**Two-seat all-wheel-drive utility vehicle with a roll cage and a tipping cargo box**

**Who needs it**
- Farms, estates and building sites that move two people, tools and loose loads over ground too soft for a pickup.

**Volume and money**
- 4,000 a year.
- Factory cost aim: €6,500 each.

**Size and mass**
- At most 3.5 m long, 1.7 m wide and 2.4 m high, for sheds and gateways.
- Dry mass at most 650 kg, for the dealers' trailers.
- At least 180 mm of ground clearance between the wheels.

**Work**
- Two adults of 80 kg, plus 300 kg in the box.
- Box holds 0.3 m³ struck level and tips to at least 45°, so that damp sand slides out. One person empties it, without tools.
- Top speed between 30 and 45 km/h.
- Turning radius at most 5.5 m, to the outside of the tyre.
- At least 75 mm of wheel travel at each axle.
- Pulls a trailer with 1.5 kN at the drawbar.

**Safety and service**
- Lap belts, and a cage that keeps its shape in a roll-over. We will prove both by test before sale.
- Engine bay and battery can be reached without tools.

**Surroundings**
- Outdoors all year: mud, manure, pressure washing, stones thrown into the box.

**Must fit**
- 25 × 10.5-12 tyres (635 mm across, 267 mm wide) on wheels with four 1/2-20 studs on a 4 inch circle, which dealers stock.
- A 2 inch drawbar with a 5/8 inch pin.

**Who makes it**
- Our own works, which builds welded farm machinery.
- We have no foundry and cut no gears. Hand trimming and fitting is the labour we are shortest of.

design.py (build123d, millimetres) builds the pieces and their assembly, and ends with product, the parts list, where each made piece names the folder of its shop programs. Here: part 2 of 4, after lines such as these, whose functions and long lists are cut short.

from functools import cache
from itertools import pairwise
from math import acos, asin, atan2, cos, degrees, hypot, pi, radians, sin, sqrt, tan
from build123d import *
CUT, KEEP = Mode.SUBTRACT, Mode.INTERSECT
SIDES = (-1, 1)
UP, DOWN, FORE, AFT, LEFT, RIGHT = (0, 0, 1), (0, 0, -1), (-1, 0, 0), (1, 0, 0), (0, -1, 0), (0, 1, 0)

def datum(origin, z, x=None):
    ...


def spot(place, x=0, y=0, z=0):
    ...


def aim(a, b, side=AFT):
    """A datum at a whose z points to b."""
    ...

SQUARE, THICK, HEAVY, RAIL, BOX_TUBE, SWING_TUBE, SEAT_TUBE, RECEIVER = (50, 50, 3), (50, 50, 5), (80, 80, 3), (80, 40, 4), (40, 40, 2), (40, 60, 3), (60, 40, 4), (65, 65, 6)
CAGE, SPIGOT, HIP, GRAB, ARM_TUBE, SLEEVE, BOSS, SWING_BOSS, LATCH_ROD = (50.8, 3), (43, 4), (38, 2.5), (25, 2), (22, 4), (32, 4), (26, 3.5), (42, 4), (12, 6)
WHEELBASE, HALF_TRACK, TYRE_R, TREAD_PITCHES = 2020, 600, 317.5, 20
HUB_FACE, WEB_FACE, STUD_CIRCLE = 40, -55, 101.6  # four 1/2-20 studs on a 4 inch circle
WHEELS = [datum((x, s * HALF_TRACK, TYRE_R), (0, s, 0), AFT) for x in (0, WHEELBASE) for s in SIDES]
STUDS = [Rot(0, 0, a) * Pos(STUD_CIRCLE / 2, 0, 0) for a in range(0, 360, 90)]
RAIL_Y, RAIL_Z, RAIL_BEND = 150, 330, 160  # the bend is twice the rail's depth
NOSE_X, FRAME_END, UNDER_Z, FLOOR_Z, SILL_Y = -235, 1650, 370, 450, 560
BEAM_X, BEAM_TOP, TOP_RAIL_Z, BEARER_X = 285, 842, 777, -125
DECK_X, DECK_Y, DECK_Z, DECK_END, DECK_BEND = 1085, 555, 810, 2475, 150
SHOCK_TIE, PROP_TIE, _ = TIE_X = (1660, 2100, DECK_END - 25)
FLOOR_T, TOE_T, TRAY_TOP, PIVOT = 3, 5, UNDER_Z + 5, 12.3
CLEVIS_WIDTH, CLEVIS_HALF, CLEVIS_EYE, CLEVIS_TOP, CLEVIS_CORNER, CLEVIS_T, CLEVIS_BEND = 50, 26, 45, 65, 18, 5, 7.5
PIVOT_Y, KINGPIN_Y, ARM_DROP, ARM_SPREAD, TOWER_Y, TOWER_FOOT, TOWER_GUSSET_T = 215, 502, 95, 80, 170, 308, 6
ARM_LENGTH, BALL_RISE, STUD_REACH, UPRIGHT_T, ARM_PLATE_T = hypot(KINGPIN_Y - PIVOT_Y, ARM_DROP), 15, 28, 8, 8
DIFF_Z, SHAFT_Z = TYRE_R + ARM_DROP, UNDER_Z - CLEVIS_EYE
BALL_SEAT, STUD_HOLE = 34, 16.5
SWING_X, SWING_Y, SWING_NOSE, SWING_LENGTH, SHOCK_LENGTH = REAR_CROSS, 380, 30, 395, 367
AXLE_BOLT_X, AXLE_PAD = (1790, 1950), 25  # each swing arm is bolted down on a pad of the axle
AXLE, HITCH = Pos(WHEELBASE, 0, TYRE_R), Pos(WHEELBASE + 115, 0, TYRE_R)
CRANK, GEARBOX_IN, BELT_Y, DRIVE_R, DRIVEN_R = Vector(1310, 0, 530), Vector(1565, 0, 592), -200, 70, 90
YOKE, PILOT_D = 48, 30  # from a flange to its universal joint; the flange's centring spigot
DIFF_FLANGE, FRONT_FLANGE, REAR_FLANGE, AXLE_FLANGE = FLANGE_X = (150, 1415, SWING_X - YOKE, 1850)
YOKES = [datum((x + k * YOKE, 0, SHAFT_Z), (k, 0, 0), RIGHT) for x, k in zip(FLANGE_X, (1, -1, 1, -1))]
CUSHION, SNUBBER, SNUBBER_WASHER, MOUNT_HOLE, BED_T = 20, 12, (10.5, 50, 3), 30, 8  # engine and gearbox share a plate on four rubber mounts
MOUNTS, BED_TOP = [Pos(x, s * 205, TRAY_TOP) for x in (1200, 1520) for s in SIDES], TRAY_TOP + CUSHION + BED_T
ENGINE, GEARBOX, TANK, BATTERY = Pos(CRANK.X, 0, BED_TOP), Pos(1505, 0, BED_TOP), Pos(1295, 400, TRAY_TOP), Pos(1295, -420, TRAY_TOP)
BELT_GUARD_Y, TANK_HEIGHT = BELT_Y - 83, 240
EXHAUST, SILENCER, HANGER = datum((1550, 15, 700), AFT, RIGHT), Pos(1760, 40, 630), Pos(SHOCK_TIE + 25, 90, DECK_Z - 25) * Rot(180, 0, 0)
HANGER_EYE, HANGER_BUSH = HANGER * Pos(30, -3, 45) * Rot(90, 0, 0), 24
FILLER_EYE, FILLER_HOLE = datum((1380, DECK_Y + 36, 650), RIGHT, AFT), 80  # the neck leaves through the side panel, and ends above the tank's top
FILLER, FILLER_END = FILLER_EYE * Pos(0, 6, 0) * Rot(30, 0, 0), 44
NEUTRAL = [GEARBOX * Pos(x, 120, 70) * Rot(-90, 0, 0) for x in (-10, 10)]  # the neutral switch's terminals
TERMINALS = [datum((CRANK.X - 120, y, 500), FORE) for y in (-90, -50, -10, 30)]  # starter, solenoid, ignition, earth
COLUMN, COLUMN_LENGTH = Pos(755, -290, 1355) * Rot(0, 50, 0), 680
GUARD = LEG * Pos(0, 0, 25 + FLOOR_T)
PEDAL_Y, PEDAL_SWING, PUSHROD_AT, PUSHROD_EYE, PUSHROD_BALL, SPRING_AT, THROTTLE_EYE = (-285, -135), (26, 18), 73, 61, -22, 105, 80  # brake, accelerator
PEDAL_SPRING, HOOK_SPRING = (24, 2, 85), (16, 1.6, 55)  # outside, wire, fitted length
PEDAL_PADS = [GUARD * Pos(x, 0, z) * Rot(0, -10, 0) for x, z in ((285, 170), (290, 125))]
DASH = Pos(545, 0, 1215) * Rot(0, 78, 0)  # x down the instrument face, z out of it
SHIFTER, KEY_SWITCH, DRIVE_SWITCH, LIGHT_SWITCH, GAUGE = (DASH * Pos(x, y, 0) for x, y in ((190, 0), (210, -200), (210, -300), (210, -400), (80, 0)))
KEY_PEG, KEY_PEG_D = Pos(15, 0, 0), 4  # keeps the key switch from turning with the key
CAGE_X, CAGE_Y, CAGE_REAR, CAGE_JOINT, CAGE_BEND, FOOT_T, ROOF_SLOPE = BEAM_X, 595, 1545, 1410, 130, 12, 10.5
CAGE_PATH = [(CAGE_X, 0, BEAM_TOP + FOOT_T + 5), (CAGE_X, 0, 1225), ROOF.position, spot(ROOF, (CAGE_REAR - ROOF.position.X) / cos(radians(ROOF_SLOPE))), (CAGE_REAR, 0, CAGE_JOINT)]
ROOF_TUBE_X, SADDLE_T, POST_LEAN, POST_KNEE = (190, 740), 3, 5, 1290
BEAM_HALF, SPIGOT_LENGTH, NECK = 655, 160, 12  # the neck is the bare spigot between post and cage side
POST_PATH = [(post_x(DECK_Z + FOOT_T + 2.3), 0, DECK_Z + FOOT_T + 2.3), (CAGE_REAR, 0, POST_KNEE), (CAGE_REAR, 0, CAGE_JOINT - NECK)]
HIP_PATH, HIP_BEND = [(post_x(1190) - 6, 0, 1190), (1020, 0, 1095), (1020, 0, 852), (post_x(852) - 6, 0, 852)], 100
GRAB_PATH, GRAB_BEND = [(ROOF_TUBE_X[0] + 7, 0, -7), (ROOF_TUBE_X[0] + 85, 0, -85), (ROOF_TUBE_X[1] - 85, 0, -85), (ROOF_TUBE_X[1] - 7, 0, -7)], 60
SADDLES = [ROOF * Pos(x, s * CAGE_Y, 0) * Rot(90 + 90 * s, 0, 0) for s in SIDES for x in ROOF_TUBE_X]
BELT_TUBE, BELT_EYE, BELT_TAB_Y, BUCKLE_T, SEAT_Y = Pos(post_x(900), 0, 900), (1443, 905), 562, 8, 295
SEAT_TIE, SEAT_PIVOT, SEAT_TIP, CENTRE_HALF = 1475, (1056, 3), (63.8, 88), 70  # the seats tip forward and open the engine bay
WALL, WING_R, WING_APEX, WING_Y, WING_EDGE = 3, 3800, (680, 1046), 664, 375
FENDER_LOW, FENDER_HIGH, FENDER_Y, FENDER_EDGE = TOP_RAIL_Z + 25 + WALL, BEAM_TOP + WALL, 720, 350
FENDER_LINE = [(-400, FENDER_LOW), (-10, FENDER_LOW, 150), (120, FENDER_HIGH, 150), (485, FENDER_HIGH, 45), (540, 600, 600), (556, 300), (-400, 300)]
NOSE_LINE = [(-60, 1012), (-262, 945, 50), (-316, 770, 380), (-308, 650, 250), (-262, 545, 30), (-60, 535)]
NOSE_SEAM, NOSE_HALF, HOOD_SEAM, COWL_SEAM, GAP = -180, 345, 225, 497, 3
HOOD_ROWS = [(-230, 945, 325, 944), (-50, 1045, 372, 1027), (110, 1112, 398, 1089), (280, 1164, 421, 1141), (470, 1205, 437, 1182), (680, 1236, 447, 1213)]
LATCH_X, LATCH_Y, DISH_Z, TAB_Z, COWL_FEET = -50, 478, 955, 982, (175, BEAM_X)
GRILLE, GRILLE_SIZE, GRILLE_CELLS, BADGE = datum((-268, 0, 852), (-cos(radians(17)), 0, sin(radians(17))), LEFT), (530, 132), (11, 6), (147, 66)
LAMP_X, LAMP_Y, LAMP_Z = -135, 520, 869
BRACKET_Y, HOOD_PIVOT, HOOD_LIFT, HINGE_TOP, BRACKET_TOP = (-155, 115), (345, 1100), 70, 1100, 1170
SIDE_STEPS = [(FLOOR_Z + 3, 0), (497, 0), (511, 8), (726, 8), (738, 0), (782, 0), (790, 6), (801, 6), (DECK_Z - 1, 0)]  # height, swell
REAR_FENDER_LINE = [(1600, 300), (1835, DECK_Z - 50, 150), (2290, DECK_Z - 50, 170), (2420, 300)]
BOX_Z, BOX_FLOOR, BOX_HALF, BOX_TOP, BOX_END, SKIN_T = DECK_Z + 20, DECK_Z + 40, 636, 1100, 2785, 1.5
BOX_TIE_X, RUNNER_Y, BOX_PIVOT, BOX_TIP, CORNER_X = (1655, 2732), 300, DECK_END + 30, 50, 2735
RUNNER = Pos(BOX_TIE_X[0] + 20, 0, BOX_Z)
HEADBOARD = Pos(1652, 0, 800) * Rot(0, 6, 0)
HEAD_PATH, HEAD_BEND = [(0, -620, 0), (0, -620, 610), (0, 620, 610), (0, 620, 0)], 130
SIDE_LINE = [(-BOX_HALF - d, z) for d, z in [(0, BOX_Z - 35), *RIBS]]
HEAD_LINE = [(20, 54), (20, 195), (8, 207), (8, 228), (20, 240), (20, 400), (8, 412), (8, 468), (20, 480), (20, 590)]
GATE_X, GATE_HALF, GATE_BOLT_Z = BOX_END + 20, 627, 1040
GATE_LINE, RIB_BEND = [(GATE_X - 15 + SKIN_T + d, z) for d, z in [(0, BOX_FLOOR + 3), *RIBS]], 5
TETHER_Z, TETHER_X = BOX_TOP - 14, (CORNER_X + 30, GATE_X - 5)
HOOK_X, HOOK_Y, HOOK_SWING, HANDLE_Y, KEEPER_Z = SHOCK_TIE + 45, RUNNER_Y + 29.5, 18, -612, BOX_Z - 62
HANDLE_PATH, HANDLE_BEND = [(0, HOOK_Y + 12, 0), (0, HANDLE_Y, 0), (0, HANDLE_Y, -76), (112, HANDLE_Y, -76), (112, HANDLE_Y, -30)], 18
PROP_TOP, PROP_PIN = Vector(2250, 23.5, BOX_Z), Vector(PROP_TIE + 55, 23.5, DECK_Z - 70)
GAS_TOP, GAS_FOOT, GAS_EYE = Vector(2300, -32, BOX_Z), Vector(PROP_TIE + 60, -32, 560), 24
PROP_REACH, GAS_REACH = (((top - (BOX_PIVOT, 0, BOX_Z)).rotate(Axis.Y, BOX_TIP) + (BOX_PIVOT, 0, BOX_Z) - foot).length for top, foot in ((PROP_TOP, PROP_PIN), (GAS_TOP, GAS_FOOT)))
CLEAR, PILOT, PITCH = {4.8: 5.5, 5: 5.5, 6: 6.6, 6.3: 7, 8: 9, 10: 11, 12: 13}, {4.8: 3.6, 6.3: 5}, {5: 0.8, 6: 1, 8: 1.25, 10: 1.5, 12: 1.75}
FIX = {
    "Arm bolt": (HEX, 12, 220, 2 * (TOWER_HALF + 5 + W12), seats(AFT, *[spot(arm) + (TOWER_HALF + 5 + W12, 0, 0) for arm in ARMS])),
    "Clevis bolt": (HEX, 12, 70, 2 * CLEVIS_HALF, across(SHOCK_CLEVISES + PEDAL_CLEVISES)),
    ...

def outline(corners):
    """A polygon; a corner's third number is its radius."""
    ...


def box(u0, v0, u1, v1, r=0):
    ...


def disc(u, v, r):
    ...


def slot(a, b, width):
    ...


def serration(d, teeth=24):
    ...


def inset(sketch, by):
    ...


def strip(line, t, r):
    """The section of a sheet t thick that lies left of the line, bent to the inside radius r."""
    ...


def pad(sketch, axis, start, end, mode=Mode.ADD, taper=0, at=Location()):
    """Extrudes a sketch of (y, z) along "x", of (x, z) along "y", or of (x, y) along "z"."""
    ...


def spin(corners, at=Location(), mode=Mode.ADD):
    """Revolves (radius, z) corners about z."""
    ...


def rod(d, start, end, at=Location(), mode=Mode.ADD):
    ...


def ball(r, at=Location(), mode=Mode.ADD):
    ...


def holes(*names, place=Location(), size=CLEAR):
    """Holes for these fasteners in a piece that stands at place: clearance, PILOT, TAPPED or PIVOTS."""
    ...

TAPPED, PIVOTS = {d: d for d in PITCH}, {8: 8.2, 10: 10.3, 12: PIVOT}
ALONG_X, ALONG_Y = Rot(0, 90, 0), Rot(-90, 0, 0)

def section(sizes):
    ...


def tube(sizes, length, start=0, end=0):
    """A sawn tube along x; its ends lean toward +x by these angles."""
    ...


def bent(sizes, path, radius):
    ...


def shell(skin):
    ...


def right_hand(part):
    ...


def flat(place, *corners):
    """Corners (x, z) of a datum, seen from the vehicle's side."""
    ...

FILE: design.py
def make_pedal_arm(k):
    """Brake (0) or accelerator (1). At rest its heel meets the clevis, fully pressed its nose meets the toe board; a tang guides the return spring."""
    x, z, edge, lug = BEAM_X + 25 + CLEVIS_EYE, BEAM_TOP - 25, PEDAL_SPRING[2], PUSHROD_EYE - 13
    nose = [(spot(GUARD, along) - (x, 0, z)).rotate(Axis.Y, -PEDAL_SWING[k]) + (x, 0, z) for along in (140, 155)]
    head = [(x + 8, z + THROTTLE_EYE + 12, 8), (x - 16, z + THROTTLE_EYE + 12, 8)] if k else [(x + 8, z + 28, 15)]
    heel = [(x - 22, z + 28), (x - 40, z + 20), (x - 40, z + 12), (x - 24, z - 22)]
    front = flat(GUARD, (PUSHROD_AT - 11, lug), (PUSHROD_AT + 13, lug, 10), (PUSHROD_AT + 13, edge, 4), (SPRING_AT - 8.5, edge), (SPRING_AT - 6, edge - 10), (SPRING_AT + 6, edge - 10), (SPRING_AT + 8.5, edge), (SPRING_AT + 28, edge, 6))
    back = [*flat(PEDAL_PADS[k], (20, -24, 8), (20, 0), (-34, 0)), *flat(GUARD, (95, edge + 45, 60)), (x + 28, z + 12, 20)]
    with BuildPart() as p:
        pad(outline([*head, *heel, *front, *[(n.X, n.Z) for n in nose], *back]), "y", -4, 4)
        pad(disc(x, z, BOSS[0] / 2), "y", -4, 4, CUT)
        if k:
            pad(disc(x - 4, z + THROTTLE_EYE, 4), "y", -4, 4, CUT)
        else:
            holes("Pushrod bolt", place=Pos(0, PEDAL_Y[0], 0), size=PIVOTS)
    return p.part


def make_pedal_pad():
    with BuildPart() as p:
        pad(box(-30, -40, 30, 40, 10), "z", 0, 3)
    return p.part


def make_spring(outer, wire, length):
    with BuildPart() as p:
        pad(section((outer, wire)), "z", 0, length)
    return p.part


# Cage: steel, MIG welded

def make_cage_side():
    with BuildPart() as p:
        bent(CAGE, CAGE_PATH, CAGE_BEND)
        holes("Cage bolt", "Saddle bolt", place=Pos(0, -CAGE_Y, 0))
    return p.part


# The rear spigots lie close to their plug welds; in front, the cage side ends above the spigot's bead
SPIGOTS = [datum((x, s * CAGE_Y, z), AFT, DOWN) for x, z in ((CAGE_X, BEAM_TOP + FOOT_T + SPIGOT_LENGTH), (CAGE_REAR + 0.7, CAGE_JOINT + 80)) for s in SIDES]


def make_spigot():
    """Its slanted end leads the cage side on."""
    with BuildPart() as p:
        tube(SPIGOT, SPIGOT_LENGTH, start=30)
        for place in SPIGOTS[::2]:
            holes("Cage bolt", place=place)
    return p.part


def make_front_foot():
    with BuildPart() as p:
        pad(box(BEAM_X - 28, -BEAM_HALF, BEAM_X + 28, -465, 6), "z", BEAM_TOP, BEAM_TOP + FOOT_T)
        holes("Foot bolt")
    return p.part


def make_rear_foot():
    with BuildPart() as p:
        pad(outline([(1370, -532, 6), (1370, -580, 10), (1470, -628, 20), (1540, -628, 20), (1628, -580, 10), (1628, -470, 6), (SEAT_TIE - 26, -470, 6), (SEAT_TIE - 26, -532, 10)]), "z", DECK_Z, DECK_Z + FOOT_T)
        holes("Foot bolt")
    return p.part


def make_cage_post():
    with BuildPart() as p:
        bent(CAGE, POST_PATH, CAGE_BEND)
        rod(11, 0, 30, datum((CAGE_REAR, 0, CAGE_JOINT - 45), AFT), CUT)  # for the spigot's plug weld
    return p.part


def make_hip_rail():
    with BuildPart() as p:
        bent(HIP, HIP_PATH, HIP_BEND)
        rod(CAGE[0], 0, 450, aim(*POST_PATH[:2]), CUT)
    return p.part


def make_belt_tube():
    with BuildPart() as p:
        tube(CAGE, 2 * CAGE_Y - 24)
        for x in (-12, 2 * CAGE_Y - 12):
            rod(CAGE[0], -30, 30, Pos(x, 0, 0), CUT)
    return p.part


def make_seat_tie():
    """Joins the rear feet; it comes off with them, and lets the engine out."""
    with BuildPart() as p:
        tube(SEAT_TUBE, 2 * (DECK_Y - 30))
    return p.part


def make_deck_cover():
    """Shuts the engine bay between seats and box."""
    with BuildPart() as p:
        pad(strip([(SEAT_TIE + 12, DECK_Z), (SHOCK_TIE - 32, DECK_Z), (SHOCK_TIE - 32, DECK_Z - 22)], 2, 2), "y", -464, 464)
        pad(box(SEAT_TIE, -10, SEAT_TIE + 38, 10, 4), "z", DECK_Z, DECK_Z + 2, CUT)
    return p.part


def belt_anchor(t, *leg):
    (x, _, z), (eye_x, eye_z) = BELT_TUBE.position, BELT_EYE
    with BuildPart() as p:
        pad(outline([(x - 6, z + 33), (eye_x - 22, eye_z + 22, 20), (eye_x - 22, eye_z - 22, 20), *(leg or [(x - 6, z - 33)])]), "y", -t / 2, t / 2)
        pad(disc(x, z, CAGE[0] / 2), "y", -t, t, CUT)
        holes("Buckle bolt")
    return p.part


def make_belt_tab():
    return belt_anchor(5)

def make_buckle_plate():
    """Shares the buckles' pull between belt tube and seat tie; the centre pan tucks under its toe."""
    return belt_anchor(BUCKLE_T, (SEAT_TIE - 18, DECK_Z + 3.3), (SEAT_TIE - 2, DECK_Z + 3.3), (SEAT_TIE - 2, DECK_Z), (BELT_TUBE.position.X - 6, DECK_Z))


def make_roof_tube():
    with BuildPart() as p:
        tube(CAGE, 2 * CAGE_Y - 30)
        for x in (-15, 2 * CAGE_Y - 15):
            pad(disc(x, 0, CAGE[0] / 2 + SADDLE_T), "y", -30, 30, CUT)
    return p.part


def make_middle_tube():
    span = ROOF_TUBE_X[1] - ROOF_TUBE_X[0]
    with BuildPart() as p:
        tube(CAGE, span - 24)
        for x in (-12, span - 12):
            pad(disc(x, 0, CAGE[0] / 2), "y", -30, 30, CUT)
    return p.part


def make_grab_handle():
    with BuildPart() as p:
        bent(GRAB, GRAB_PATH, GRAB_BEND)
        for x in ROOF_TUBE_X:
            pad(disc(x, 0, CAGE[0] / 2), "y", -30, 30, CUT)
    return p.part


def make_saddle():
    with BuildPart() as p:
        pad(section((CAGE[0] + 2 * SADDLE_T, SADDLE_T)), "x", -65, 65)
        pad(box(0, -40, 40, 40), "x", -65, 65, KEEP)
        holes("Saddle bolt", place=SADDLES[0])
    return p.part


def make_seat_pan():
    inner, end = -CENTRE_HALF - 2, SEAT_TIE + 5
    with BuildPart() as p:
        pad(outline([(1134, inner, 6), (1134, -520, 20), (SEAT_TIE - 32, -520, 6), (SEAT_TIE - 32, -464, 6), (end, -464, 6), (end, inner, 6)]), "z", DECK_Z, DECK_Z + 3)
        holes("Seat bolt")
    return p.part


def make_centre_pan():
    with BuildPart() as p:
        pad(box(DECK_X - 22, -CENTRE_HALF, SEAT_TIE - 7, CENTRE_HALF, 6), "z", DECK_Z, DECK_Z + 3)
        holes("Pan screw")
    return p.part


# Body: injection mouldings. A skin is the outer form, set in by w

def wing_z(x):
    return WING_APEX[1] - WING_R + sqrt(WING_R**2 - (x - WING_APEX[0]) ** 2)


def seam_y(x):
    """Where the hood comes down on the side cowl."""
    return 444 + 0.19 * x


def pod_seam(y):
    """Where the side cowl and hood meet a lamp pod."""
    return NOSE_SEAM + 0.27 * (abs(y) - NOSE_HALF)


def both_sides(corners):
    return corners + [(x, -y, *r) for x, y, *r in corners[::-1]]


def funnel(mouth, floor, mode=CUT):
    add(Solid.make_loft([mouth.faces()[0].outer_wire(), floor.faces()[0].outer_wire()], ruled=True), mode=mode)


def well(x, y, floor, radius, flare, w):
    add(Solid.make_cone(radius + w, radius + w + 260 * tan(radians(flare)), 260, Plane((x, y, floor - w))), mode=CUT)


@cache
def wing_skin(w):
    with BuildPart() as p:
        with BuildSketch(Plane.XZ.offset(300 + w)):
            with BuildLine():
                top = ThreePointArc(*[(x, wing_z(x) - w) for x in (-280, 200, 680)])
                Polyline(top @ 1, (680, 760), (-280, 760), top @ 0)
            make_face()
        extrude(amount=450)
        split(bisect_by=Plane((0, w - WING_Y, FENDER_HIGH), z_dir=(0.02, 1, -0.06)))
        fillet(p.faces().sort_by(Axis.Y)[0].edges().sort_by(Axis.Z)[-1], 80 - w)
    return p.part


@cache
def hood_skin(w):
    crowns, bands = [], []
    for x, top, half, crease in HOOD_ROWS:
        plane, drop = Plane.YZ.offset(x), w * (1.1 if x < 100 else 1.03)
        a, b = Vector(half, crease), Vector(seam_y(x), wing_z(x) + 7)
        inward = (b - a).normalized().cross(Vector(UP))
        a, b = a + (inward + (0, -1)) * (drop / (1 - inward.Y)), b + (b - a) * 0.6 + inward * drop
        with BuildLine() as crown:
            ThreePointArc((-a.X, a.Y), (0, top - drop), a)
            Polyline(a, b, (b.X, 760), (-b.X, 760), (-b.X, b.Y), (-a.X, a.Y))
        crowns.append(plane * crown.wire())
        high = top - drop + 5 + 0.035 * x
        bands.append(plane * outline([(-58 + w / 2, high), (58 - w / 2, high), (118 - w / 2, high - 70), (-118 + w / 2, high - 70)]).wire())
    with BuildPart() as p:
        add(Solid.make_loft(bands))
        split(bisect_by=Plane((w - 78, 0, 1035), z_dir=(1, 0, -0.2)))
        add(Solid.make_loft(crowns))
    return p.part


def latch_tabs(down_to):
    for s in SIDES:
        pad(box(LATCH_X - 18, s * 415, LATCH_X + 18, s * (LATCH_Y + 10), 5), "z", down_to, TAB_Z + 3)


def bosses(name, skin):
    """Cored bosses from the skin down to these screws."""
    for head in FIX[name][4]:
        foot = head.position + (0, 0, 3)
        add(Solid.make_cone(4.5, 5.3, 80, Plane(foot)) & skin(WALL / 2))
        add(Solid.make_cone(PILOT[4.8] / 2 + 0.05, 1.1, 80, Plane(foot)) & skin(WALL - 0.5), mode=CUT)


@cache
def make_hood():
    with BuildPart() as p:
        add(hood_skin(0))
        pad(outline(both_sides([(NOSE_SEAM + GAP, NOSE_HALF), (pod_seam(413) + GAP, 413), (HOOD_SEAM, seam_y(HOOD_SEAM), 14)])), "z", 900, 1300, KEEP)
        latch_tabs(TAB_Z)
        pad(box(LATCH_X - 19, -500, LATCH_X + 19, 500), "z", 900, TAB_Z, CUT)
        add(hood_skin(WALL), mode=CUT)
        with BuildPart() as lip:  # closes the corner above the lamp pod
            pad(outline([(NOSE_SEAM + GAP + dx, y) for dx, y in ((0, 320), (0, NOSE_HALF), (13.5, 395), (16.2, 395), (2.7, NOSE_HALF), (2.7, 320))]), "z", 980, 954, taper=0.6)
            add(hood_skin(WALL / 2), mode=KEEP)
        add([lip.part, right_hand(lip.part)])
        for s in SIDES:
            pad(slot((LATCH_X, s * LATCH_Y), (LATCH_X, s * 520), 13), "z", TAB_Z, TAB_Z + 3, CUT)
            pad(box(LATCH_X - 14, s * 452, LATCH_X + 14, s * 455), "z", TAB_Z, DISH_Z, taper=1)  # rests in the cowl's dish
        bosses("Hood screw", hood_skin)
    return p.part


def column_notch():
    pad(box(395, COLUMN.position.Y - 66, 700, COLUMN.position.Y + 66, 50), "z", 1075, 1300, CUT, taper=-4)


@cache
def upper_cowl_skin(w):
    with BuildPart() as groove:
        pad(box(350, -470, 372, 470), "z", 1000, 1300)
        add(hood_skin(w + 1.2), mode=CUT)
    with BuildPart() as p:
        add(hood_skin(w))
        if not w:
            add(groove.part, mode=CUT)
            column_notch()
    return p.part


def make_upper_cowl():
    with BuildPart() as p:
        shell(upper_cowl_skin)
        pad(outline(both_sides([(x, seam_y(x)) for x in (HOOD_SEAM + GAP + 1, COWL_SEAM)])), "z", 900, 1300, KEEP)
        bosses("Upper cowl screw", hood_skin)
    return p.part


DASH_SEAM = [(310, 1100), (440, 760)]


@cache
def side_cowl_skin(w):
    with BuildPart() as p:
        add(wing_skin(w))
        well(LATCH_X, -LATCH_Y - 6, DISH_Z, 42, 25, w)
        well(CAGE_X - 8, -CAGE_Y + 6, 965, 40, 8, w)
        for x in COWL_FEET:
            well(x, -420, FENDER_HIGH + WALL, 17, 4, w)
        if not w:
            pad(outline([(-300, 760), (-300, 1100), *[(x + 25, z) for x, z in DASH_SEAM]]), "y", -700, -250, KEEP)
    return p.part


@cache
def make_side_cowl():
    with BuildPart() as p:
        shell(side_cowl_skin)
        pad(outline([(pod_seam(y) + GAP, -y) for y in (WING_EDGE, 700)] + [(500, -700), (500, -WING_EDGE)]), "z", 700, 1100, KEEP)
        pad(outline(FENDER_LINE), "y", -700, -600, CUT)
        rod(CAGE[0] + 4, 950, 970, Pos(CAGE_X, -CAGE_Y, 0), CUT)
        pad(box(LATCH_X - 22, -LATCH_Y - 38, LATCH_X + 22, -LATCH_Y + 16, 14), "z", DISH_Z - 5, DISH_Z + 1, CUT)
        holes("Cowl screw", "Cowl bolt")
    return p.part


@cache
def dash_skin(w):
    with BuildPart() as p:
        add([wing_skin(w), right_hand(wing_skin(w)), hood_skin(w)])
        split(bisect_by=Plane(DASH).offset(-w), keep=Keep.BOTTOM)
        if not w:
            column_notch()
            pad(box(-8, 900, 8, 920), "x", 606, 609)  # land for the gate
    return p.part


@cache
def dash_moulding():
    with BuildPart() as p:
        shell(dash_skin)
        pad(outline([*[(x + 25 + GAP, z) for x, z in DASH_SEAM], (700, 760), (700, 1300), (338, 1300)]), "y", -700, 700, KEEP)
        pad(outline([(300, 700), (300, FENDER_HIGH + 3), (450, FENDER_HIGH + 3), (700, 955), (700, 700)]), "y", -700, 700, CUT)
        pad(outline(both_sides([(x, seam_y(x) + 14) for x in (300, COWL_SEAM + GAP)])), "z", 900, 1300, CUT)
    return p.part


def make_dash():
    with BuildPart() as p:
        add(dash_moulding())
        for place, d in ((KEY_SWITCH, 20), (KEY_SWITCH * KEY_PEG, KEY_PEG_D), (DRIVE_SWITCH, 20), (LIGHT_SWITCH, 20), (SHIFTER, 20), (GAUGE, 52)):
            rod(d, -5, 1, place, CUT)
        holes("Dash screw", "Dash end screw", "Shifter screw")
    return p.part


@cache
def fender_skin(w):
    plan = outline([(-312, -250), (-215, -FENDER_Y, 150), (700, -FENDER_Y), (700, -250)])
    with BuildPart() as p:
        pad(inset(plan, w - 14), "z", 350, 900, taper=2)
        pad(inset(outline(FENDER_LINE), w), "y", -800, -320, KEEP)
        fillet([e for e in p.edges() if e.center().Y < -400 and e.center().Z > 351 and min(v.Z for v in e.vertices()) > 790 and e.bounding_box().max.Y < -650][:1], 20 - w)
    return p.part


@cache
def make_front_fender():
    with BuildPart() as p:
        shell(fender_skin)
        pad(outline([(-400, 738), (-20, 752, 300), (345, 765, 150), (412, 412, 25), (600, 412), (600, 900), (-400, 900)]), "y", -800, -FENDER_EDGE, KEEP)
        pad(outline([(-604, 900), (-620, 400), (-300, 400), (-300, 900)]), "x", BEAM_X + 35, 600, CUT)
        pad(box(BEAM_X - 32, -BEAM_HALF - 4, BEAM_X + 40, -461, 6), "z", 830, 850, CUT)
        holes("Fender screw", "Cowl screw", "Cowl bolt", "Latch screw")
    return p.part


@cache
def rear_fender_skin(w):
    with BuildPart() as p:
        pad(inset(outline(REAR_FENDER_LINE), w), "y", -490, -800)
        split(bisect_by=Plane((0, w - 748, DECK_Z - 50), z_dir=(0, 1, -0.035)))
        fillet(p.faces().sort_by(Axis.Y)[0].edges().sort_by(Axis.Z)[1:], 28 - w)
    return p.part


@cache
def rear_fender_moulding():
    with BuildPart() as p:
        shell(rear_fender_skin)
        pad(outline([(1600, 412), (1706, 412), (1860, 708, 130), (2252, 708, 130), (2318, 480), (2450, 480), (2450, 800), (1600, 800)]), "y", -800, 22 - DECK_Y, KEEP)
        holes("Rear fender screw")
        for head in FIX["Rear fender bolt"][4][:2]:
            rod(CLEAR[6], -10, 0, head, CUT)
    return p.part


def make_rear_fender():
    with BuildPart() as p:
        add(rear_fender_moulding())
        holes("Rear fender bolt")
    return p.part


@cache
def seat_box_skin(w):
    x, y = DECK_X - 25 - WALL + w, DECK_Y + 25 + WALL - w
    steps = [(SIDE_STEPS[0][0] - 60, 0), *SIDE_STEPS[1:], (DECK_Z + 60, 0)]
    rings = [Pos(0, 0, z) * outline(both_sides([(2000, y + d), (x - d, y + d, 125 + d - w)])).wire() for z, d in steps]
    return Solid.make_loft(rings, ruled=True)


PANEL_SEAM = DECK_Y + 25 + WALL - 125 + 12


def make_kick_panel():
    with BuildPart() as p:
        shell(seat_box_skin)
        pad(box(1 - PANEL_SEAM, SIDE_STEPS[0][0], PANEL_SEAM - 1, SIDE_STEPS[-1][0]), "x", 1000, 1200, KEEP)
        holes("Panel screw")
    return p.part


@cache
def make_side_panel(filler=False):
    (low, _), (high, _) = SIDE_STEPS[0], SIDE_STEPS[-1]
    with BuildPart() as p:
        shell(seat_box_skin)
        pad(outline([(1000, low), (1672, low), (1855, high), (1000, high)]), "y", -700, -PANEL_SEAM - 1, KEEP)
        if filler:  # opening for the filler's grommet
            x, y, z = FILLER_EYE.position
            pad(disc(x, z, FILLER_HOLE / 2), "y", WALL - y, -y, CUT, taper=-2)
        holes("Panel screw")
    return p.part


@cache
def fascia_skin(w):
    def at_x(x, sketch):
        return Plane.YZ.offset(x) * sketch

    def recess(y0, z0, y1, z1, r, floor, flare):
        pad(box(y0 - w, z0 - w, y1 + w, z1 + w, r + w), "x", floor + w, -330, CUT, taper=-flare)

    with BuildPart() as pod:
        add(wing_skin(w))
        split(bisect_by=Plane((w - 236, -NOSE_HALF, FENDER_LOW), z_dir=(1, 0.2, -0.08)))
        fillet([e for e in pod.faces().sort_by(Axis.X)[0].edges() if e.center().Y < -320 and e.center().Z > 770], 16 - w)
        pad(box(-700, 790, -250, 1100), "x", -300, -60, KEEP)
        funnel(at_x(-250, box(-626 - w, 817 - w, -350 + w, 924 + w, 24 + w)), at_x(LAMP_X + w, box(-LAMP_Y - 84 - w, LAMP_Z - 43 - w, -LAMP_Y + 84 + w, LAMP_Z + 43 + w, 14 + w)))
        pad(inset(outline([(-300, 556), (-372, 566, 10), (-400, 650, 60), (-505, 700, 8), (-505, 728, 8), (-300, 728)]), w), "x", w - 232, -60, taper=-2)  # lower wing, narrowed to clear the tyre at full lock and bump
    with BuildPart() as p:
        pad(inset(outline(NOSE_LINE), w), "y", -400, 400)
        pad(outline(both_sides([(-340, NOSE_HALF - 12 - w), (-65, NOSE_HALF + 4 - w)])), "z", 500, 1100, KEEP)
        fillet([e for e in p.edges() if abs(e.center().Y) > 300 and e.center().X < -70], 24 - w)
        for s in SIDES:  # ribs beside the intake
            pad(slot((s * 180, 628), (s * 180, 712), 30 - 2 * w), "x", -280, w - 320, taper=6)
        add([pod.part, right_hand(pod.part)])
        if not w:
            pad(box(-8, 969, 8, 973), "x", NOSE_SEAM - 2.5, -170)  # land for the gate
        wide, high = GRILLE_SIZE[0] / 2 + 3 + w, GRILLE_SIZE[1] / 2 + 3 + w
        floor = GRILLE * Pos(0, 0, -w)
        funnel(Pos(-70, 0, 0) * floor * box(-wide - 22, -high - 12, wide + 22, high + 12, 30 + w), floor * box(-wide, -high, wide, high, 17 + w))
        recess(-158, 628, 158, 712, 8, -288, 8)  # intake
        recess(-170, 500, 170, 596, 16, NOSE_X - WALL, 5)  # notch under the intake
        for s in SIDES:
            pad(disc(s * 254, 666, 40 + w), "x", w - 252, -330, CUT, taper=-12)  # round pocket
            pad(disc(s * RAIL_Y, 852, 14 + w), "x", NOSE_X - WALL + w, -300, CUT, taper=-4)  # screw well
    return p.part


@cache
def fascia_moulding():
    with BuildPart() as keep:
        pad(outline(both_sides([(-400, 700), (pod_seam(700), 700), (NOSE_SEAM, NOSE_HALF)])), "z", FENDER_LOW + 1, 1100)
        pad(box(-400, -520, NOSE_SEAM, 520), "z", 500, 736)
        pad(box(-400, -NOSE_HALF - 2, NOSE_SEAM, NOSE_HALF + 2), "z", 730, 810)
        for s in SIDES:
            pad(box(s * 360, 812, s * 622, 925, 20), "x", -200, LAMP_X + 10)
    with BuildPart() as p:
        shell(fascia_skin)
        add(keep.part, mode=KEEP)
        for y in (-104, 0, 104):
            for z in (641, 660.5, 680, 699.5):
                pad(slot((y - 38, z), (y + 38, z), 11), "x", -290, -280, CUT)
        for y0, y1 in ((-220, -178), (-122, 122), (178, 220)):
            pad(box(y0, 805, y1, 900, 8), "x", -300, -240, CUT)
        for s in SIDES:
            pad(box(s * LAMP_Y - 54, LAMP_Z - 34, s * LAMP_Y + 54, LAMP_Z + 34, 12), "x", LAMP_X - 1, LAMP_X + 5, CUT)
        pad(disc(0, 572, 18), "x", NOSE_X - 5, NOSE_X + 1, CUT)
        pad(box(-RAIL_Y - 28, 500, RAIL_Y + 28, 590), "x", NOSE_X, 0, CUT, taper=-1)  # room for the frame
        holes("Fascia screw", "Lamp screw")
    return p.part


def make_fascia():
    with BuildPart() as p:
        add(fascia_moulding())
        holes("Grille screw")
    return p.part


def make_grille():
    (wide, high), (columns, rows), bar, deep = GRILLE_SIZE, GRILLE_CELLS, 3, 18
    du, dv = (wide - bar) / columns, (high - bar) / rows
    with BuildPart() as p:
        pad(box(-wide / 2, -high / 2, wide / 2, high / 2, 14), "z", 0, deep, taper=1)
        with BuildSketch() as cells:
            with GridLocations(du, dv, columns, rows):
                Rectangle(du - bar, dv - bar)
            add(box(bar - wide / 2, bar - high / 2, wide / 2 - bar, high / 2 - bar, 10), mode=KEEP)
            Rectangle(*BADGE, mode=CUT)
        screws = [spot(GRILLE.inverse() * head) for head in FIX["Grille screw"][4]]
        floors = [Pos(0, 0, WALL * any((screw - cell.center()).length < 8 for screw in screws)) * cell for cell in cells.faces()]
        extrude(floors, deep, dir=UP, taper=-0.8, mode=CUT)
        pad(box(bar - BADGE[0] / 2, bar - BADGE[1] / 2, BADGE[0] / 2 - bar, BADGE[1] / 2 - bar, 1), "z", 0, deep - WALL, CUT, taper=0.8)  # back of the badge field
        holes("Grille screw", place=GRILLE)
    return p.part


def make_hood_hinge():
    """A swan neck that passes under the upper cowl."""
    x, z = HOOD_PIVOT
    with BuildPart() as p:
        neck = [(130, HINGE_TOP - 20), (165, 1000, 80), (262, 935, 25), (x + 28, z + 2, 14), (x - 8, z + 26, 14), (252, 978, 10), (200, 1020, 50), (195, HINGE_TOP - 20)]
        pad(outline(neck), "y", -3.5, -0.5)
        pad(strip([(-0.5, HINGE_TOP - 20), (-0.5, HINGE_TOP), (-38, HINGE_TOP)], 3, 3), "x", 130, 195)
        holes("Hood screw", place=Pos(0, BRACKET_Y[0], 0))
        holes("Hood bolt", place=Pos(0, BRACKET_Y[0], 0), size=PIVOTS)
    return p.part


# Cargo box: steel

def make_runner():
    with BuildPart() as p:
        tube(BOX_TUBE, BOX_TIE_X[1] - BOX_TIE_X[0] - 40)
        for x, d in ((HOOK_X, 12.5), (PROP_TOP.X, 12.5), (GAS_TOP.X, CLEAR[8]), (BOX_PIVOT, BOSS[0])):
            pad(disc(x - RUNNER.position.X, 0, d / 2), "y", -25, 25, CUT)
    return p.part


def make_box_tie():
    with BuildPart() as p:
        tube(BOX_TUBE, 1200)
    return p.part


def make_head_hoop():
    with BuildPart() as p:
        bent(BOX_TUBE, HEAD_PATH, HEAD_BEND)
    return p.part


def make_headboard():
    with BuildPart() as p:
        pad(strip(HEAD_LINE, SKIN_T, RIB_BEND), "y", -600, 600)
        for s in SIDES:
            pad(outline([(s * 610, 490), (s * 560, 490, 30), (s * 440, 600), (s * 610, 600)]), "x", 0, 30, CUT)
        holes("Headboard screw", place=HEADBOARD)
    return p.part


def make_corner_angle():
    with BuildPart() as p:
        pad(strip([(20, -86), (20, 0), (55, 0)][::-1], 3, 3), "z", -105, 105)
        holes("Headboard screw", place=HEADBOARD * Pos(0, BOX_HALF, 185))
    return p.part


def make_box_floor():
    with BuildPart() as p:
        top = BOX_FLOOR + 2
        pad(strip([(BOX_HALF, BOX_Z - 30), (BOX_HALF, top), (-BOX_HALF, top), (-BOX_HALF, BOX_Z - 30)], 2, 2), "x", 1679, BOX_END)
        holes("Side screw", "Corner screw")
    return p.part


@cache
def make_box_side():
    with BuildPart() as p:
        pad(strip(SIDE_LINE, SKIN_T, RIB_BEND), "x", 1600, CORNER_X)
        split(bisect_by=Plane(HEADBOARD * Pos(21, 0, 0) * ALONG_X))
        holes("Side screw", "Corner screw")
    return p.part

@cache
def make_corner_post():
    y = -BOX_HALF - SKIN_T
    with BuildPart() as p:
        pad(strip([(CORNER_X + 25, y), (CORNER_X, y), (CORNER_X, y - 34)][::1], 3, 3), "z", 865, BOX_TOP + 4)
        plate = [(CORNER_X + 12, BOX_TOP + 4), (2835, BOX_TOP + 4, 8), (2835, BOX_Z - 35, 8), (2655, BOX_Z - 35, 4), (2655, 855, 4), (CORNER_X + 12, 855), (CORNER_X + 12, 865)]
        pad(outline(plate), "y", y - 3, y)
        pad(disc(GATE_X, GATE_BOLT_Z, 6.25), "y", y - 3, y, CUT)
        holes("Corner screw", "Post anchor")
        holes("Gate bolt", size=PIVOTS)
    return p.part


def make_gusset():
    """Stands on the floor over the rear tie, and braces the corner post."""
    y, z, x = -BOX_HALF - SKIN_T, BOX_FLOOR + 2, BOX_TIE_X[1] + 20
    with BuildPart() as p:
        pad(outline([(y, z), (y + 78, z), (y + 78, z + 12, 8), (y + 14, 1030, 8), (y, 1030)]), "x", x - 5, x)
    return p.part


def make_tailgate():
    with BuildPart() as p:
        pad(strip(GATE_LINE, SKIN_T, RIB_BEND), "y", -GATE_HALF, GATE_HALF)
        holes("Gate latch screw")
    return p.part


def make_gate_end():
    """Its heel meets the underside of the floor when the gate lies level."""
    with BuildPart() as p:
        pad(outline([(BOX_END, BOX_Z - 55), (GATE_X + 20, BOX_Z - 20, 20), (GATE_X + 20, BOX_TOP + 4, 5), (BOX_END, BOX_TOP + 4, 5)]), "y", -2, 2)
        pad(disc(GATE_X, BOX_Z, PIVOTS[10] / 2), "y", -2, 2, CUT)
        pad(disc(GATE_X, GATE_BOLT_Z, 5.5), "y", -2, 2, CUT)
        pad(disc(TETHER_X[1], TETHER_Z, CLEAR[6] / 2), "y", -2, 2, CUT)
    return p.part


def make_crank(path):
    with BuildPart() as p:
        bent(LATCH_ROD, path, HANDLE_BEND)
    return p.part


def make_rod_tab():
    with BuildPart() as p:
        pad(outline([(-30, -15), (15, -15, 14), (15, 15, 14), (-30, 15)]), "y", -2, 2)
        pad(disc(0, 0, 6.25), "y", -2, 2, CUT)
    return p.part


def make_hook():
    """The toe catches behind the pivot, so a pull draws it shut. The nose rests on the box tie, the finger stops on the floor, the tang guides the spring."""
    seat, toe = 20 - HOOK_SPRING[2], KEEPER_Z - BOX_Z - 3
    tip = (20 - 68 * sin(radians(HOOK_SWING))) / cos(radians(HOOK_SWING))
    with BuildPart() as p:
        catch = [(-15, 15, 12), (-30, -2), (-30, -9), (16.5, -30), (16.5, toe), (2, toe), (2, toe - 4), (22, toe - 24, 5), (38, toe - 14, 10), (38, seat - 14)]
        arm = [(68, seat - 12, 5), (68, tip), (60, tip), (60, seat), (50, seat), (47, seat + 26), (43, seat + 26), (40, seat), (33, seat), (15, 15, 12)]
        pad(outline(catch + arm), "y", -3, 3)
        pad(disc(0, 0, PIVOT / 2), "y", -3, 3, CUT)
    return p.part


def make_prop():
    """The pin runs in the slot; when the box is up, the prop's weight drops the notch onto it."""
    with BuildPart() as p:
        pad(outline([(-17, 17, 16), (PROP_REACH + 22, 17, 14), (PROP_REACH + 22, -30, 14), (PROP_REACH - 25, -30, 14), (PROP_REACH - 55, -17, 14), (-17, -17, 16)]), "z", -3, 3)
        rod(PIVOT, -3, 3, mode=CUT)
        pad(slot(((PROP_PIN - PROP_TOP).length - 6, 0), (PROP_REACH - 0.25, 0), 12.5), "z", -3, 3, CUT)
        pad(slot((PROP_REACH - 0.25, 0), (PROP_REACH - 4, -13), 12.5), "z", -3, 3, CUT)
    return p.part


# Bought units, drawn to their outer sizes

def make_tyre():
    crown = [(0, 310), (40, 309.3), (76, 305.5), (106, 294), (126, 268), (133, 232), (123, 192), (100, 166)]  # z, radius
    with BuildPart() as tread:
        for k in SIDES:  # two rows of three slanted blocks
            for z in (-34, 0, 34):
                block = outline([(-19 - 3 * k * z / 34, -14 - 7 * k), (19 - 3 * k * z / 34, -14 + 7 * k), (19 - 3 * k * z / 34, 14 + 7 * k), (-19 - 3 * k * z / 34, 14 - 7 * k)])
                pad(block, "z", -14, 0, at=Rot(0, 0, k * 90 / TREAD_PITCHES) * Pos(TYRE_R - 0.7 - abs(z) / 40, 0, z) * Rot(0, -z / 14, 0) * datum((0, 0, 0), AFT, RIGHT))
        for s in SIDES:  # hollow three-cornered lugs on the shoulders
            for k, z, r, lean, wide in ((0, 78, 312, 12, 1), (1, 111, 298, 38, -1)):
                lug = outline([(-27, -17 * wide), (27, -17 * wide), (27, -8 * wide), (7, 19 * wide), (-7, 19 * wide), (-27, -8 * wide)])
                place = Rot(0, 0, (k + s / 4) * 180 / TREAD_PITCHES) * Rot(90 - 90 * s, 0, 0) * Pos(r, 0, z) * Rot(0, -lean, 0) * datum((0, 0, 0), AFT, RIGHT)
                pad(lug, "z", -16, 0, at=place)
                pad(outline([(-13, -8 * wide), (13, -8 * wide), (3, 8 * wide), (-3, 8 * wide)]), "z", -4, 1, CUT, at=place)
    with BuildPart() as carcass:
        with BuildSketch(Plane.XZ):
            with BuildLine():
                wall = Spline(*[(r, -z) for z, r in crown[:0:-1]], *[(r, z) for z, r in crown])
                Polyline(wall @ 1, (152, 100), (152, 84), (200, 108), (255, 108), (290, 60), (290, -60), (255, -108), (200, -108), (152, -84), (152, -100), wall @ 0)
            make_face()
        revolve(axis=Axis.Z)
        for s in SIDES:  # ribs that guard the rim
            spin([(180, s * 108), (180, s * 122), (186, s * 124), (190, s * 114)])
    return carcass.part.solid().fuse(*[Rot(0, 0, k * 360 / TREAD_PITCHES) * lug for k in range(TREAD_PITCHES) for lug in tread.solids()])


def make_rim():
    with BuildPart() as p:
        spin([(165, 103), (149, 103, 5), (149, 72, 5), (137, 60, 5), (137, -60), (149, -72), (149, -103, 5), (165, -103), (165, -100), (152, -100), (152, -70), (140, -58), (140, 58), (152, 70), (152, 100), (165, 100)])
        spin([(33, HUB_FACE), (70, HUB_FACE), (80, 29), (138, 29), (138, 33), (82, 33), (72, HUB_FACE + 4), (33, HUB_FACE + 4)])
        for stud in STUDS:
            rod(13.5, 35, 50, stud, CUT)
        spin([(0, 0), (8, 0), (8, 8), (4, 12), (4, 26), (5, 26), (5, 34), (0, 34)], Pos(0, 143, 62) * Rot(55, 0, 0))  # valve
    return p.part


def make_lug_nut():
    with BuildPart() as p:
        with BuildSketch():
            RegularPolygon(9.5, 6, major_radius=False)
            Circle(6.35, mode=CUT)
        extrude(amount=14)
    return p.part


def make_hub_carrier():
    face = WEB_FACE + UPRIGHT_T
    with BuildPart() as p:
        pad(box(-50, -50, 50, 50, 10), "z", face, face + 14)
        rod(76, face, -2)
        rod(50.2, face, 0, mode=CUT)
        holes("Hub bolt", place=WHEELS[0], size=TAPPED)
    return p.part


def make_hub():
    with BuildPart() as p:
        spin([(12.5, -47), (25, -47), (25, -1.8), (45, -1.8), (45, 3), (105, 3), (105, 8), (50, 8), (50, 28), (68, 28), (68, HUB_FACE), (32.5, HUB_FACE), (32.5, 45), (24, 45), (24, 24), (12.5, 24)])
        for stud in STUDS:
            rod(12.7, HUB_FACE, HUB_FACE + 20, stud)
    return p.part


def make_caliper():
    with BuildPart() as p:
        spin([(72, -47), (124, -47, 6), (124, 25, 6), (72, 25), (72, 8.3), (107, 8.3), (107, 2.7), (72, 2.7)])
        pad(box(-130, -42, -60, 42), "z", -50, 30, KEEP)
        holes("Caliper bolt", place=WHEELS[0], size=TAPPED)
    return p.part


def make_ball_housing():
    half, r = ARM_PLATE_T / 2, BALL_SEAT / 2
    with BuildPart() as p:
        spin([(0, -19), (20, -19, 3), (20, -half), (r + 0.04, -half), (r + 0.04, half), (16.15, half), (16.15, half + 1.6), (16.9, half + 1.6), (16.9, half + 3), (16.2, half + 4), (13.4, half + 4), (12.2, half + 2.5), (12.2, 0), (0, 0)])
        ball(14.1, mode=CUT)
    return p.part


def make_circlip():
    with BuildPart() as p:
        pad(section((40.3, 4)), "z", 0, 1.5)
        pad(box(0, -2, 22, 2), "z", 0, 1.5, CUT)
    return p.part


def make_ball_stud():
    """The nut draws its wide collar onto the upright, so that the thread takes no bending."""
    with BuildPart() as p:
        ball(14)
        spin([(0, 0), (7.5, 0), (7.5, 19), (13, STUD_REACH - 3), (13, STUD_REACH), (8, STUD_REACH), (8, STUD_REACH + 30), (0, STUD_REACH + 30)])
    return p.part


def make_arm_bush():
    with BuildPart() as p:
        spin([(9.1, -30), (12.55, -30), (12.55, 0), (16, 0), (16, 4.2), (9.1, 4.2)])
    return p.part


def make_bush(d, bore, length):
    with BuildPart() as p:
        rod(d, -length / 2, length / 2)
        rod(bore, -length / 2, length / 2, mode=CUT)
    return p.part


def make_washer(bore, d, t):
    with BuildPart() as p:
        rod(d, 0, t)
        rod(bore, 0, t, mode=CUT)
    return p.part


def damper_eye(z):
    pad(disc(0, z, 16), "x", -20.7, 20.7)
    pad(disc(0, z, 6.1), "x", -21, 21, CUT)


SPRING_SEATS = (58, 298)


def make_damper_body(bump, droop):
    """The piston's room ends at full bump and full droop."""
    with BuildPart() as p:
        low = SPRING_SEATS[1]
        spin([(7.1, 150), (22, 150), (22, low - 10), (30.7, low - 10), (30.7, low), (45, low), (45, low + 5), (22, low + 14), (10, low + 45), (10, SHOCK_LENGTH - 8), (0, SHOCK_LENGTH - 8), (0, 200 - bump), (18, 200 - bump), (18, 190 - droop), (7.1, 190 - droop)])
        damper_eye(SHOCK_LENGTH)
    return p.part


def make_damper_rod():
    with BuildPart() as p:
        top = SPRING_SEATS[0]
        spin([(0, 8), (10, 8), (10, top - 14), (45, top - 5), (45, top), (30.7, top), (30.7, top + 10), (7, top + 10), (7, 190), (17.9, 190), (17.9, 200), (0, 200)])
        damper_eye(0)
    return p.part


def make_bump_rubber():
    """The damper's body meets it after 22 mm of bump."""
    with BuildPart() as p:
        low = SPRING_SEATS[0] + 10
        spin([(7, low), (21, low), (21, low + 18), (17, low + 22), (20, low + 32), (16, low + 41), (18, low + 50), (14, low + 60), (7, low + 60)])
    return p.part


def make_coil(wire, turns):
    low, high = SPRING_SEATS
    with BuildPart() as p:
        with BuildLine():
            path = Helix((high - low - wire) / turns, high - low - wire, 31 + wire / 2, center=(0, 0, low + wire / 2))
        with BuildSketch(Plane(path @ 0, z_dir=path % 0)):
            Circle(wire / 2)
        sweep(is_frenet=True)
    return p.part


def make_differential():
    with BuildPart() as p:
        spin([(0, -112), (48, -112), (80, -50, 20), (80, 50, 20), (48, 112), (0, 112)], Pos(0, 0, DIFF_Z) * ALONG_Y)
        pad(box(20, SHAFT_Z - 20, 135, 425, 15), "y", -45, 45)
        pad(box(45, -RAIL_Y - 16, 120, RAIL_Y + 16, 8), "z", UNDER_Z, UNDER_Z + 12)
        rod(40.2, -120, 120, Pos(0, 0, DIFF_Z) * ALONG_Y, CUT)
        rod(24.2, 60, 140, Pos(0, 0, SHAFT_Z) * ALONG_X, CUT)
        holes("Differential bolt")
    return p.part


def make_drive_flange(start, end, *spans):
    axis = Pos(0, 0, SHAFT_Z) * ALONG_X
    with BuildPart() as p:
        rod(24, start, end, axis)
        for a, b in spans:
            rod(76, a, b, axis)
        for yoke in YOKES:
            rod(PILOT_D + 0.05, -YOKE - 2.2, -YOKE, yoke, CUT)
        holes("Flange bolt", size=TAPPED)
    return p.part


def make_yoke():
    with BuildPart() as p:
        spin([(0, -YOKE - 2), (PILOT_D / 2, -YOKE - 2), (PILOT_D / 2, -YOKE), (38, -YOKE), (38, 8 - YOKE), (19, 8 - YOKE), (19, 6), (0, 6)])
        ball(15.1, mode=CUT)
        pad(slot((0, -4), (0, 10), 8.3), "x", -20, 20, CUT)
        holes("Flange bolt", place=YOKES[0])
    return p.part


def trunnions():
    ball(15)
    rod(8, -19, 19, ALONG_X)


def make_propeller_shaft(first, second):
    """The slip yoke has 20 mm of room each way in its splines."""
    end = (second.position - first.position).length - 45
    with BuildPart() as p:
        trunnions()
        spin([(0, 0), (10, 0), (10, 25), (17, 40), (17, end), (0, end)])
        pad(serration(24.1), "z", end - 80, end, CUT)
    return p.part


def make_slip_yoke():
    with BuildPart() as p:
        trunnions()
        rod(20, 0, 25)
        pad(serration(24), "z", 25, 105)
    return p.part


def make_joint_cage():
    """The middle member of a constant-velocity joint, between its socket and its ball."""
    with BuildPart() as p:
        ball(22)
        ball(19.1, mode=CUT)
        split(bisect_by=Plane.XY, keep=Keep.BOTTOM)
    return p.part


def make_inner_joint():
    with BuildPart() as p:
        spin([(0, 45 - PIVOT_Y), (15, 45 - PIVOT_Y), (15, 112.2 - PIVOT_Y), (32, 112.2 - PIVOT_Y), (32, 6), (0, 6)])
        ball(22.1, mode=CUT)
    return p.part


def make_half_shaft():
    boot = [(11, 0), (11, 30), (24, 32), (19, 42), (24, 52), (17, 62), (21, 72), (11, 90)]
    with BuildPart() as p:
        spin([(0, 0), *boot, *[(r, ARM_LENGTH - z) for r, z in boot[::-1]], (0, ARM_LENGTH)])
        ball(19)
        ball(19, Pos(0, 0, ARM_LENGTH))
    return p.part


def make_outer_joint():
    """Its stub is splined into the hub; the splines are left out"""
    kingpin = KINGPIN_Y - HALF_TRACK
    with BuildPart() as p:
        spin([(0, kingpin - 6), (32, kingpin - 6), (32, -60), (24, -47), (12.48, -47), (12.48, 20), (10, 20), (10, 53), (0, 53)])
        ball(22.1, Pos(0, 0, kingpin), CUT)
    return p.part


def make_rear_axle():
    end, top, nose = HALF_TRACK + WEB_FACE, SHAFT_Z - SWING_TUBE[1] / 2, AXLE_BOLT_X[0] - 25
    saddle = [(nose, top), (WHEELBASE - 40, top), (WHEELBASE - 40, TYRE_R + 40, 30), (WHEELBASE + 40, TYRE_R + 40, 30), (WHEELBASE + 40, top - AXLE_PAD, 30), (nose, top - AXLE_PAD, 8)]
    with BuildPart() as p:
        half = [(38, end + 52), (38, end - 10), (34, end - 10), (34, 130), (105, 50, 25)]
        spin([(0, end + 52), *half, *[(r, -z, *c) for r, z, *c in half[::-1]], (0, -end - 52)], AXLE * ALONG_Y)
        rod(70, AXLE_FLANGE + 14, WHEELBASE, Pos(0, 0, SHAFT_Z) * ALONG_X)
        pad(box(-72, -40, 72, 40, 8), "x", 20, 115, at=AXLE)
        for s in SIDES:
            pad(outline(saddle), "y", s * (SWING_Y - 32), s * (SWING_Y + 32))
        for wheel in WHEELS[2:]:
            pad(box(-108, -42, 0, 42, 12), "z", WEB_FACE, WEB_FACE + UPRIGHT_T, at=wheel)
            rod(50.2, -47.2, 0, wheel, CUT)
        rod(24.2, AXLE_FLANGE, WHEELBASE - 60, Pos(0, 0, SHAFT_Z) * ALONG_X, CUT)
        holes("Axle bolt", "Caliper bolt")
        holes("Hitch bolt", size=TAPPED)
    return p.part


def make_engine():
    crank = Pos(0, 0, CRANK.Z - BED_TOP)
    with BuildPart() as p:
        pad(outline([(-120, 0), (120, 0), (120, 215, 60), (-120, 215, 60)]), "y", -130, 130)
        for s in SIDES:  # finned cylinders at 90 degrees, 451 mm over the heads
            spin([(0, 100), *[(r, z + dz) for z in range(100, 210, 22) for r, dz in ((50, 0), (50, 12), (64, 12), (64, 22))], (55, 210), (55, 270, 10), (0, 270)], crank * Pos(0, s * 15, 0) * Rot(0, s * 45, 0))
        spin([(0, 130), (122, 130), (122, 200, 30), (0, 200)], crank * ALONG_Y)  # fan housing
        pad(box(-75, -110, 75, 120, 30), "z", 200, 380)  # air cleaner
        for terminal in TERMINALS:
            rod(8, 0, 12, ENGINE.inverse() * terminal)
        pad(slot((-28, 0), (28, 0), 36), "z", -55, 0, at=ENGINE.inverse() * EXHAUST)
        rod(28, -30, 0, ENGINE.inverse() * EXHAUST, CUT)
        rod(25.6, -140, 0, crank * ALONG_Y, CUT)
        holes("Engine bolt", "Exhaust bolt", place=ENGINE, size=TAPPED)
    return p.part


def make_silencer():
    start, end, tail = EXHAUST.position, SILENCER.position, SILENCER * Pos(0, 110, 0) * Rot(0, 115, 0)
    path = [start, start + (100, 0, 0), Vector(end.X - 25, start.Y, end.Z + 18)]
    with BuildPart() as p:
        bent((32, 16), path, 80)
        rod(110, -150, 150, SILENCER * ALONG_Y)
        rod(32, 0, 150, tail)
        pad(slot((-28, 0), (28, 0), 40), "z", 0, 8, at=EXHAUST)
        pad(outline([(8, 23, 18), (52, 23, 18), (100, 125), (45, 125), (8, 67, 18)]), "y", -18, -12, at=HANGER)
        with BuildPart(mode=CUT):
            bent((28, 14), path, 80)
            rod(106, -148, 148, SILENCER * ALONG_Y)
            rod(28, 0, 150, tail)
        rod(28, 0, HANGER_BUSH, HANGER_EYE, CUT)
        holes("Exhaust bolt")
    return p.part


def make_hanger_bush():
    with BuildPart() as p:
        spin([(6.1, 0), (19, 0), (19, 9), (14, 9), (14, 15), (19, 15), (19, HANGER_BUSH), (6.1, HANGER_BUSH)])
    return p.part


def make_isolator():
    """The bolt tightens on a steel sleeve bonded inside it, which is left out"""
    with BuildPart() as p:
        spin([(5.2, -5), (MOUNT_HOLE / 2, -5), (MOUNT_HOLE / 2, 0), (25, 0), (23, CUSHION), (5.2, CUSHION)])
    return p.part


def make_clutch_shaft():
    """1 inch, with a 1/4 inch key."""
    with BuildPart() as p:
        spin([(0, -160), (12.7, -160), (12.7, -69.8), (17, -69.8), (17, -40), (12.7, -40), (12.7, 52), (5, 52), (5, 25), (0, 25)])
        pad(box(9, -3.17, 15.5, 3.17), "z", -30, 40)
    return p.part


def make_clutch(pitch_r):
    with BuildPart() as p:
        r = pitch_r
        spin([(12.72, -40), (30, -40), (r + 25, -22), (r + 25, -18), (r, -13), (r - 10, -10.5), (r - 10, 10.5), (r, 13), (r + 25, 18), (r + 25, 22), (60, 40), (50, 65), (5.5, 65), (5.5, 55), (12.72, 55)])
        pad(box(9, -3.2, 15.7, 3.2), "z", -40, 55, CUT)
    return p.part


def make_belt():
    span = (GEARBOX_IN - CRANK).length
    with BuildPart() as p:
        for grow, mode in ((0, Mode.ADD), (-10, CUT)):
            a, b = DRIVE_R + grow, DRIVEN_R + grow
            n = Vector((a - b) / span, sqrt(1 - ((a - b) / span) ** 2))
            with BuildSketch(Plane.XY.offset(-10.4)):
                with BuildLine():
                    small = ThreePointArc(n * a, (-a, 0), (n.X * a, -n.Y * a))
                    large = ThreePointArc(n * b + (span, 0), (span + b, 0), (n.X * b + span, -n.Y * b))
                    Line(small @ 0, large @ 0)
                    Line(small @ 1, large @ 1)
                make_face()
            extrude(amount=20.8, mode=mode)
    return p.part


def make_gearbox():
    x, _, high = GEARBOX_IN - GEARBOX.position
    with BuildPart() as p:
        pad(outline([(-43, 0), (43, 0), (43, 62), (x + 52, high - 32, 30), (x + 52, high + 55, 40), (x - 20, high + 55, 40), (-43, 117, 20)]), "y", -130, 120)
        pad(box(-48, SHAFT_Z - 40 - BED_TOP, 48, -2, 20), "x", -75, 43)
        pad(box(-40, -10, 40, 10), "x", -43, 43)
        rod(25.6, -140, 0, Pos(x, 0, high) * ALONG_Y, CUT)
        rod(24.2, -80, 80, Pos(0, 0, SHAFT_Z - BED_TOP) * ALONG_X, CUT)
        for terminal in NEUTRAL:
            rod(8, 0, 10, GEARBOX.inverse() * terminal)
        holes("Gearbox bolt", place=GEARBOX, size=TAPPED)
    return p.part


def make_tank():
    with BuildPart() as p:
        pad(box(-170, -110, 170, 110, 40), "z", 0, TANK_HEIGHT)
        fillet(p.edges().group_by(Axis.Z)[-1], 25)
        rod(48, -150, FILLER_END, TANK.inverse() * FILLER)
        holes("Tray bolt", place=TANK, size=TAPPED)
    return p.part


def make_fuel_cap():
    with BuildPart() as p:
        spin([(24, -18), (32, -18), (32, 8, 4), (0, 8), (0, 0), (24, 0)])
    return p.part

def make_filler_grommet():
    """Shuts the panel round the neck, so that spilt fuel stays outside."""
    r = FILLER_HOLE / 2
    with BuildPart() as p:
        spin([(0, -WALL - 2), (r + 2, -WALL - 2), (r + 2, -WALL), (r, -WALL), (r, 0), (r + 8, 0), (r + 8, 4, 2), (0, 4)])
        rod(48, -40, 40, FILLER_EYE.inverse() * FILLER, CUT)
    return p.part
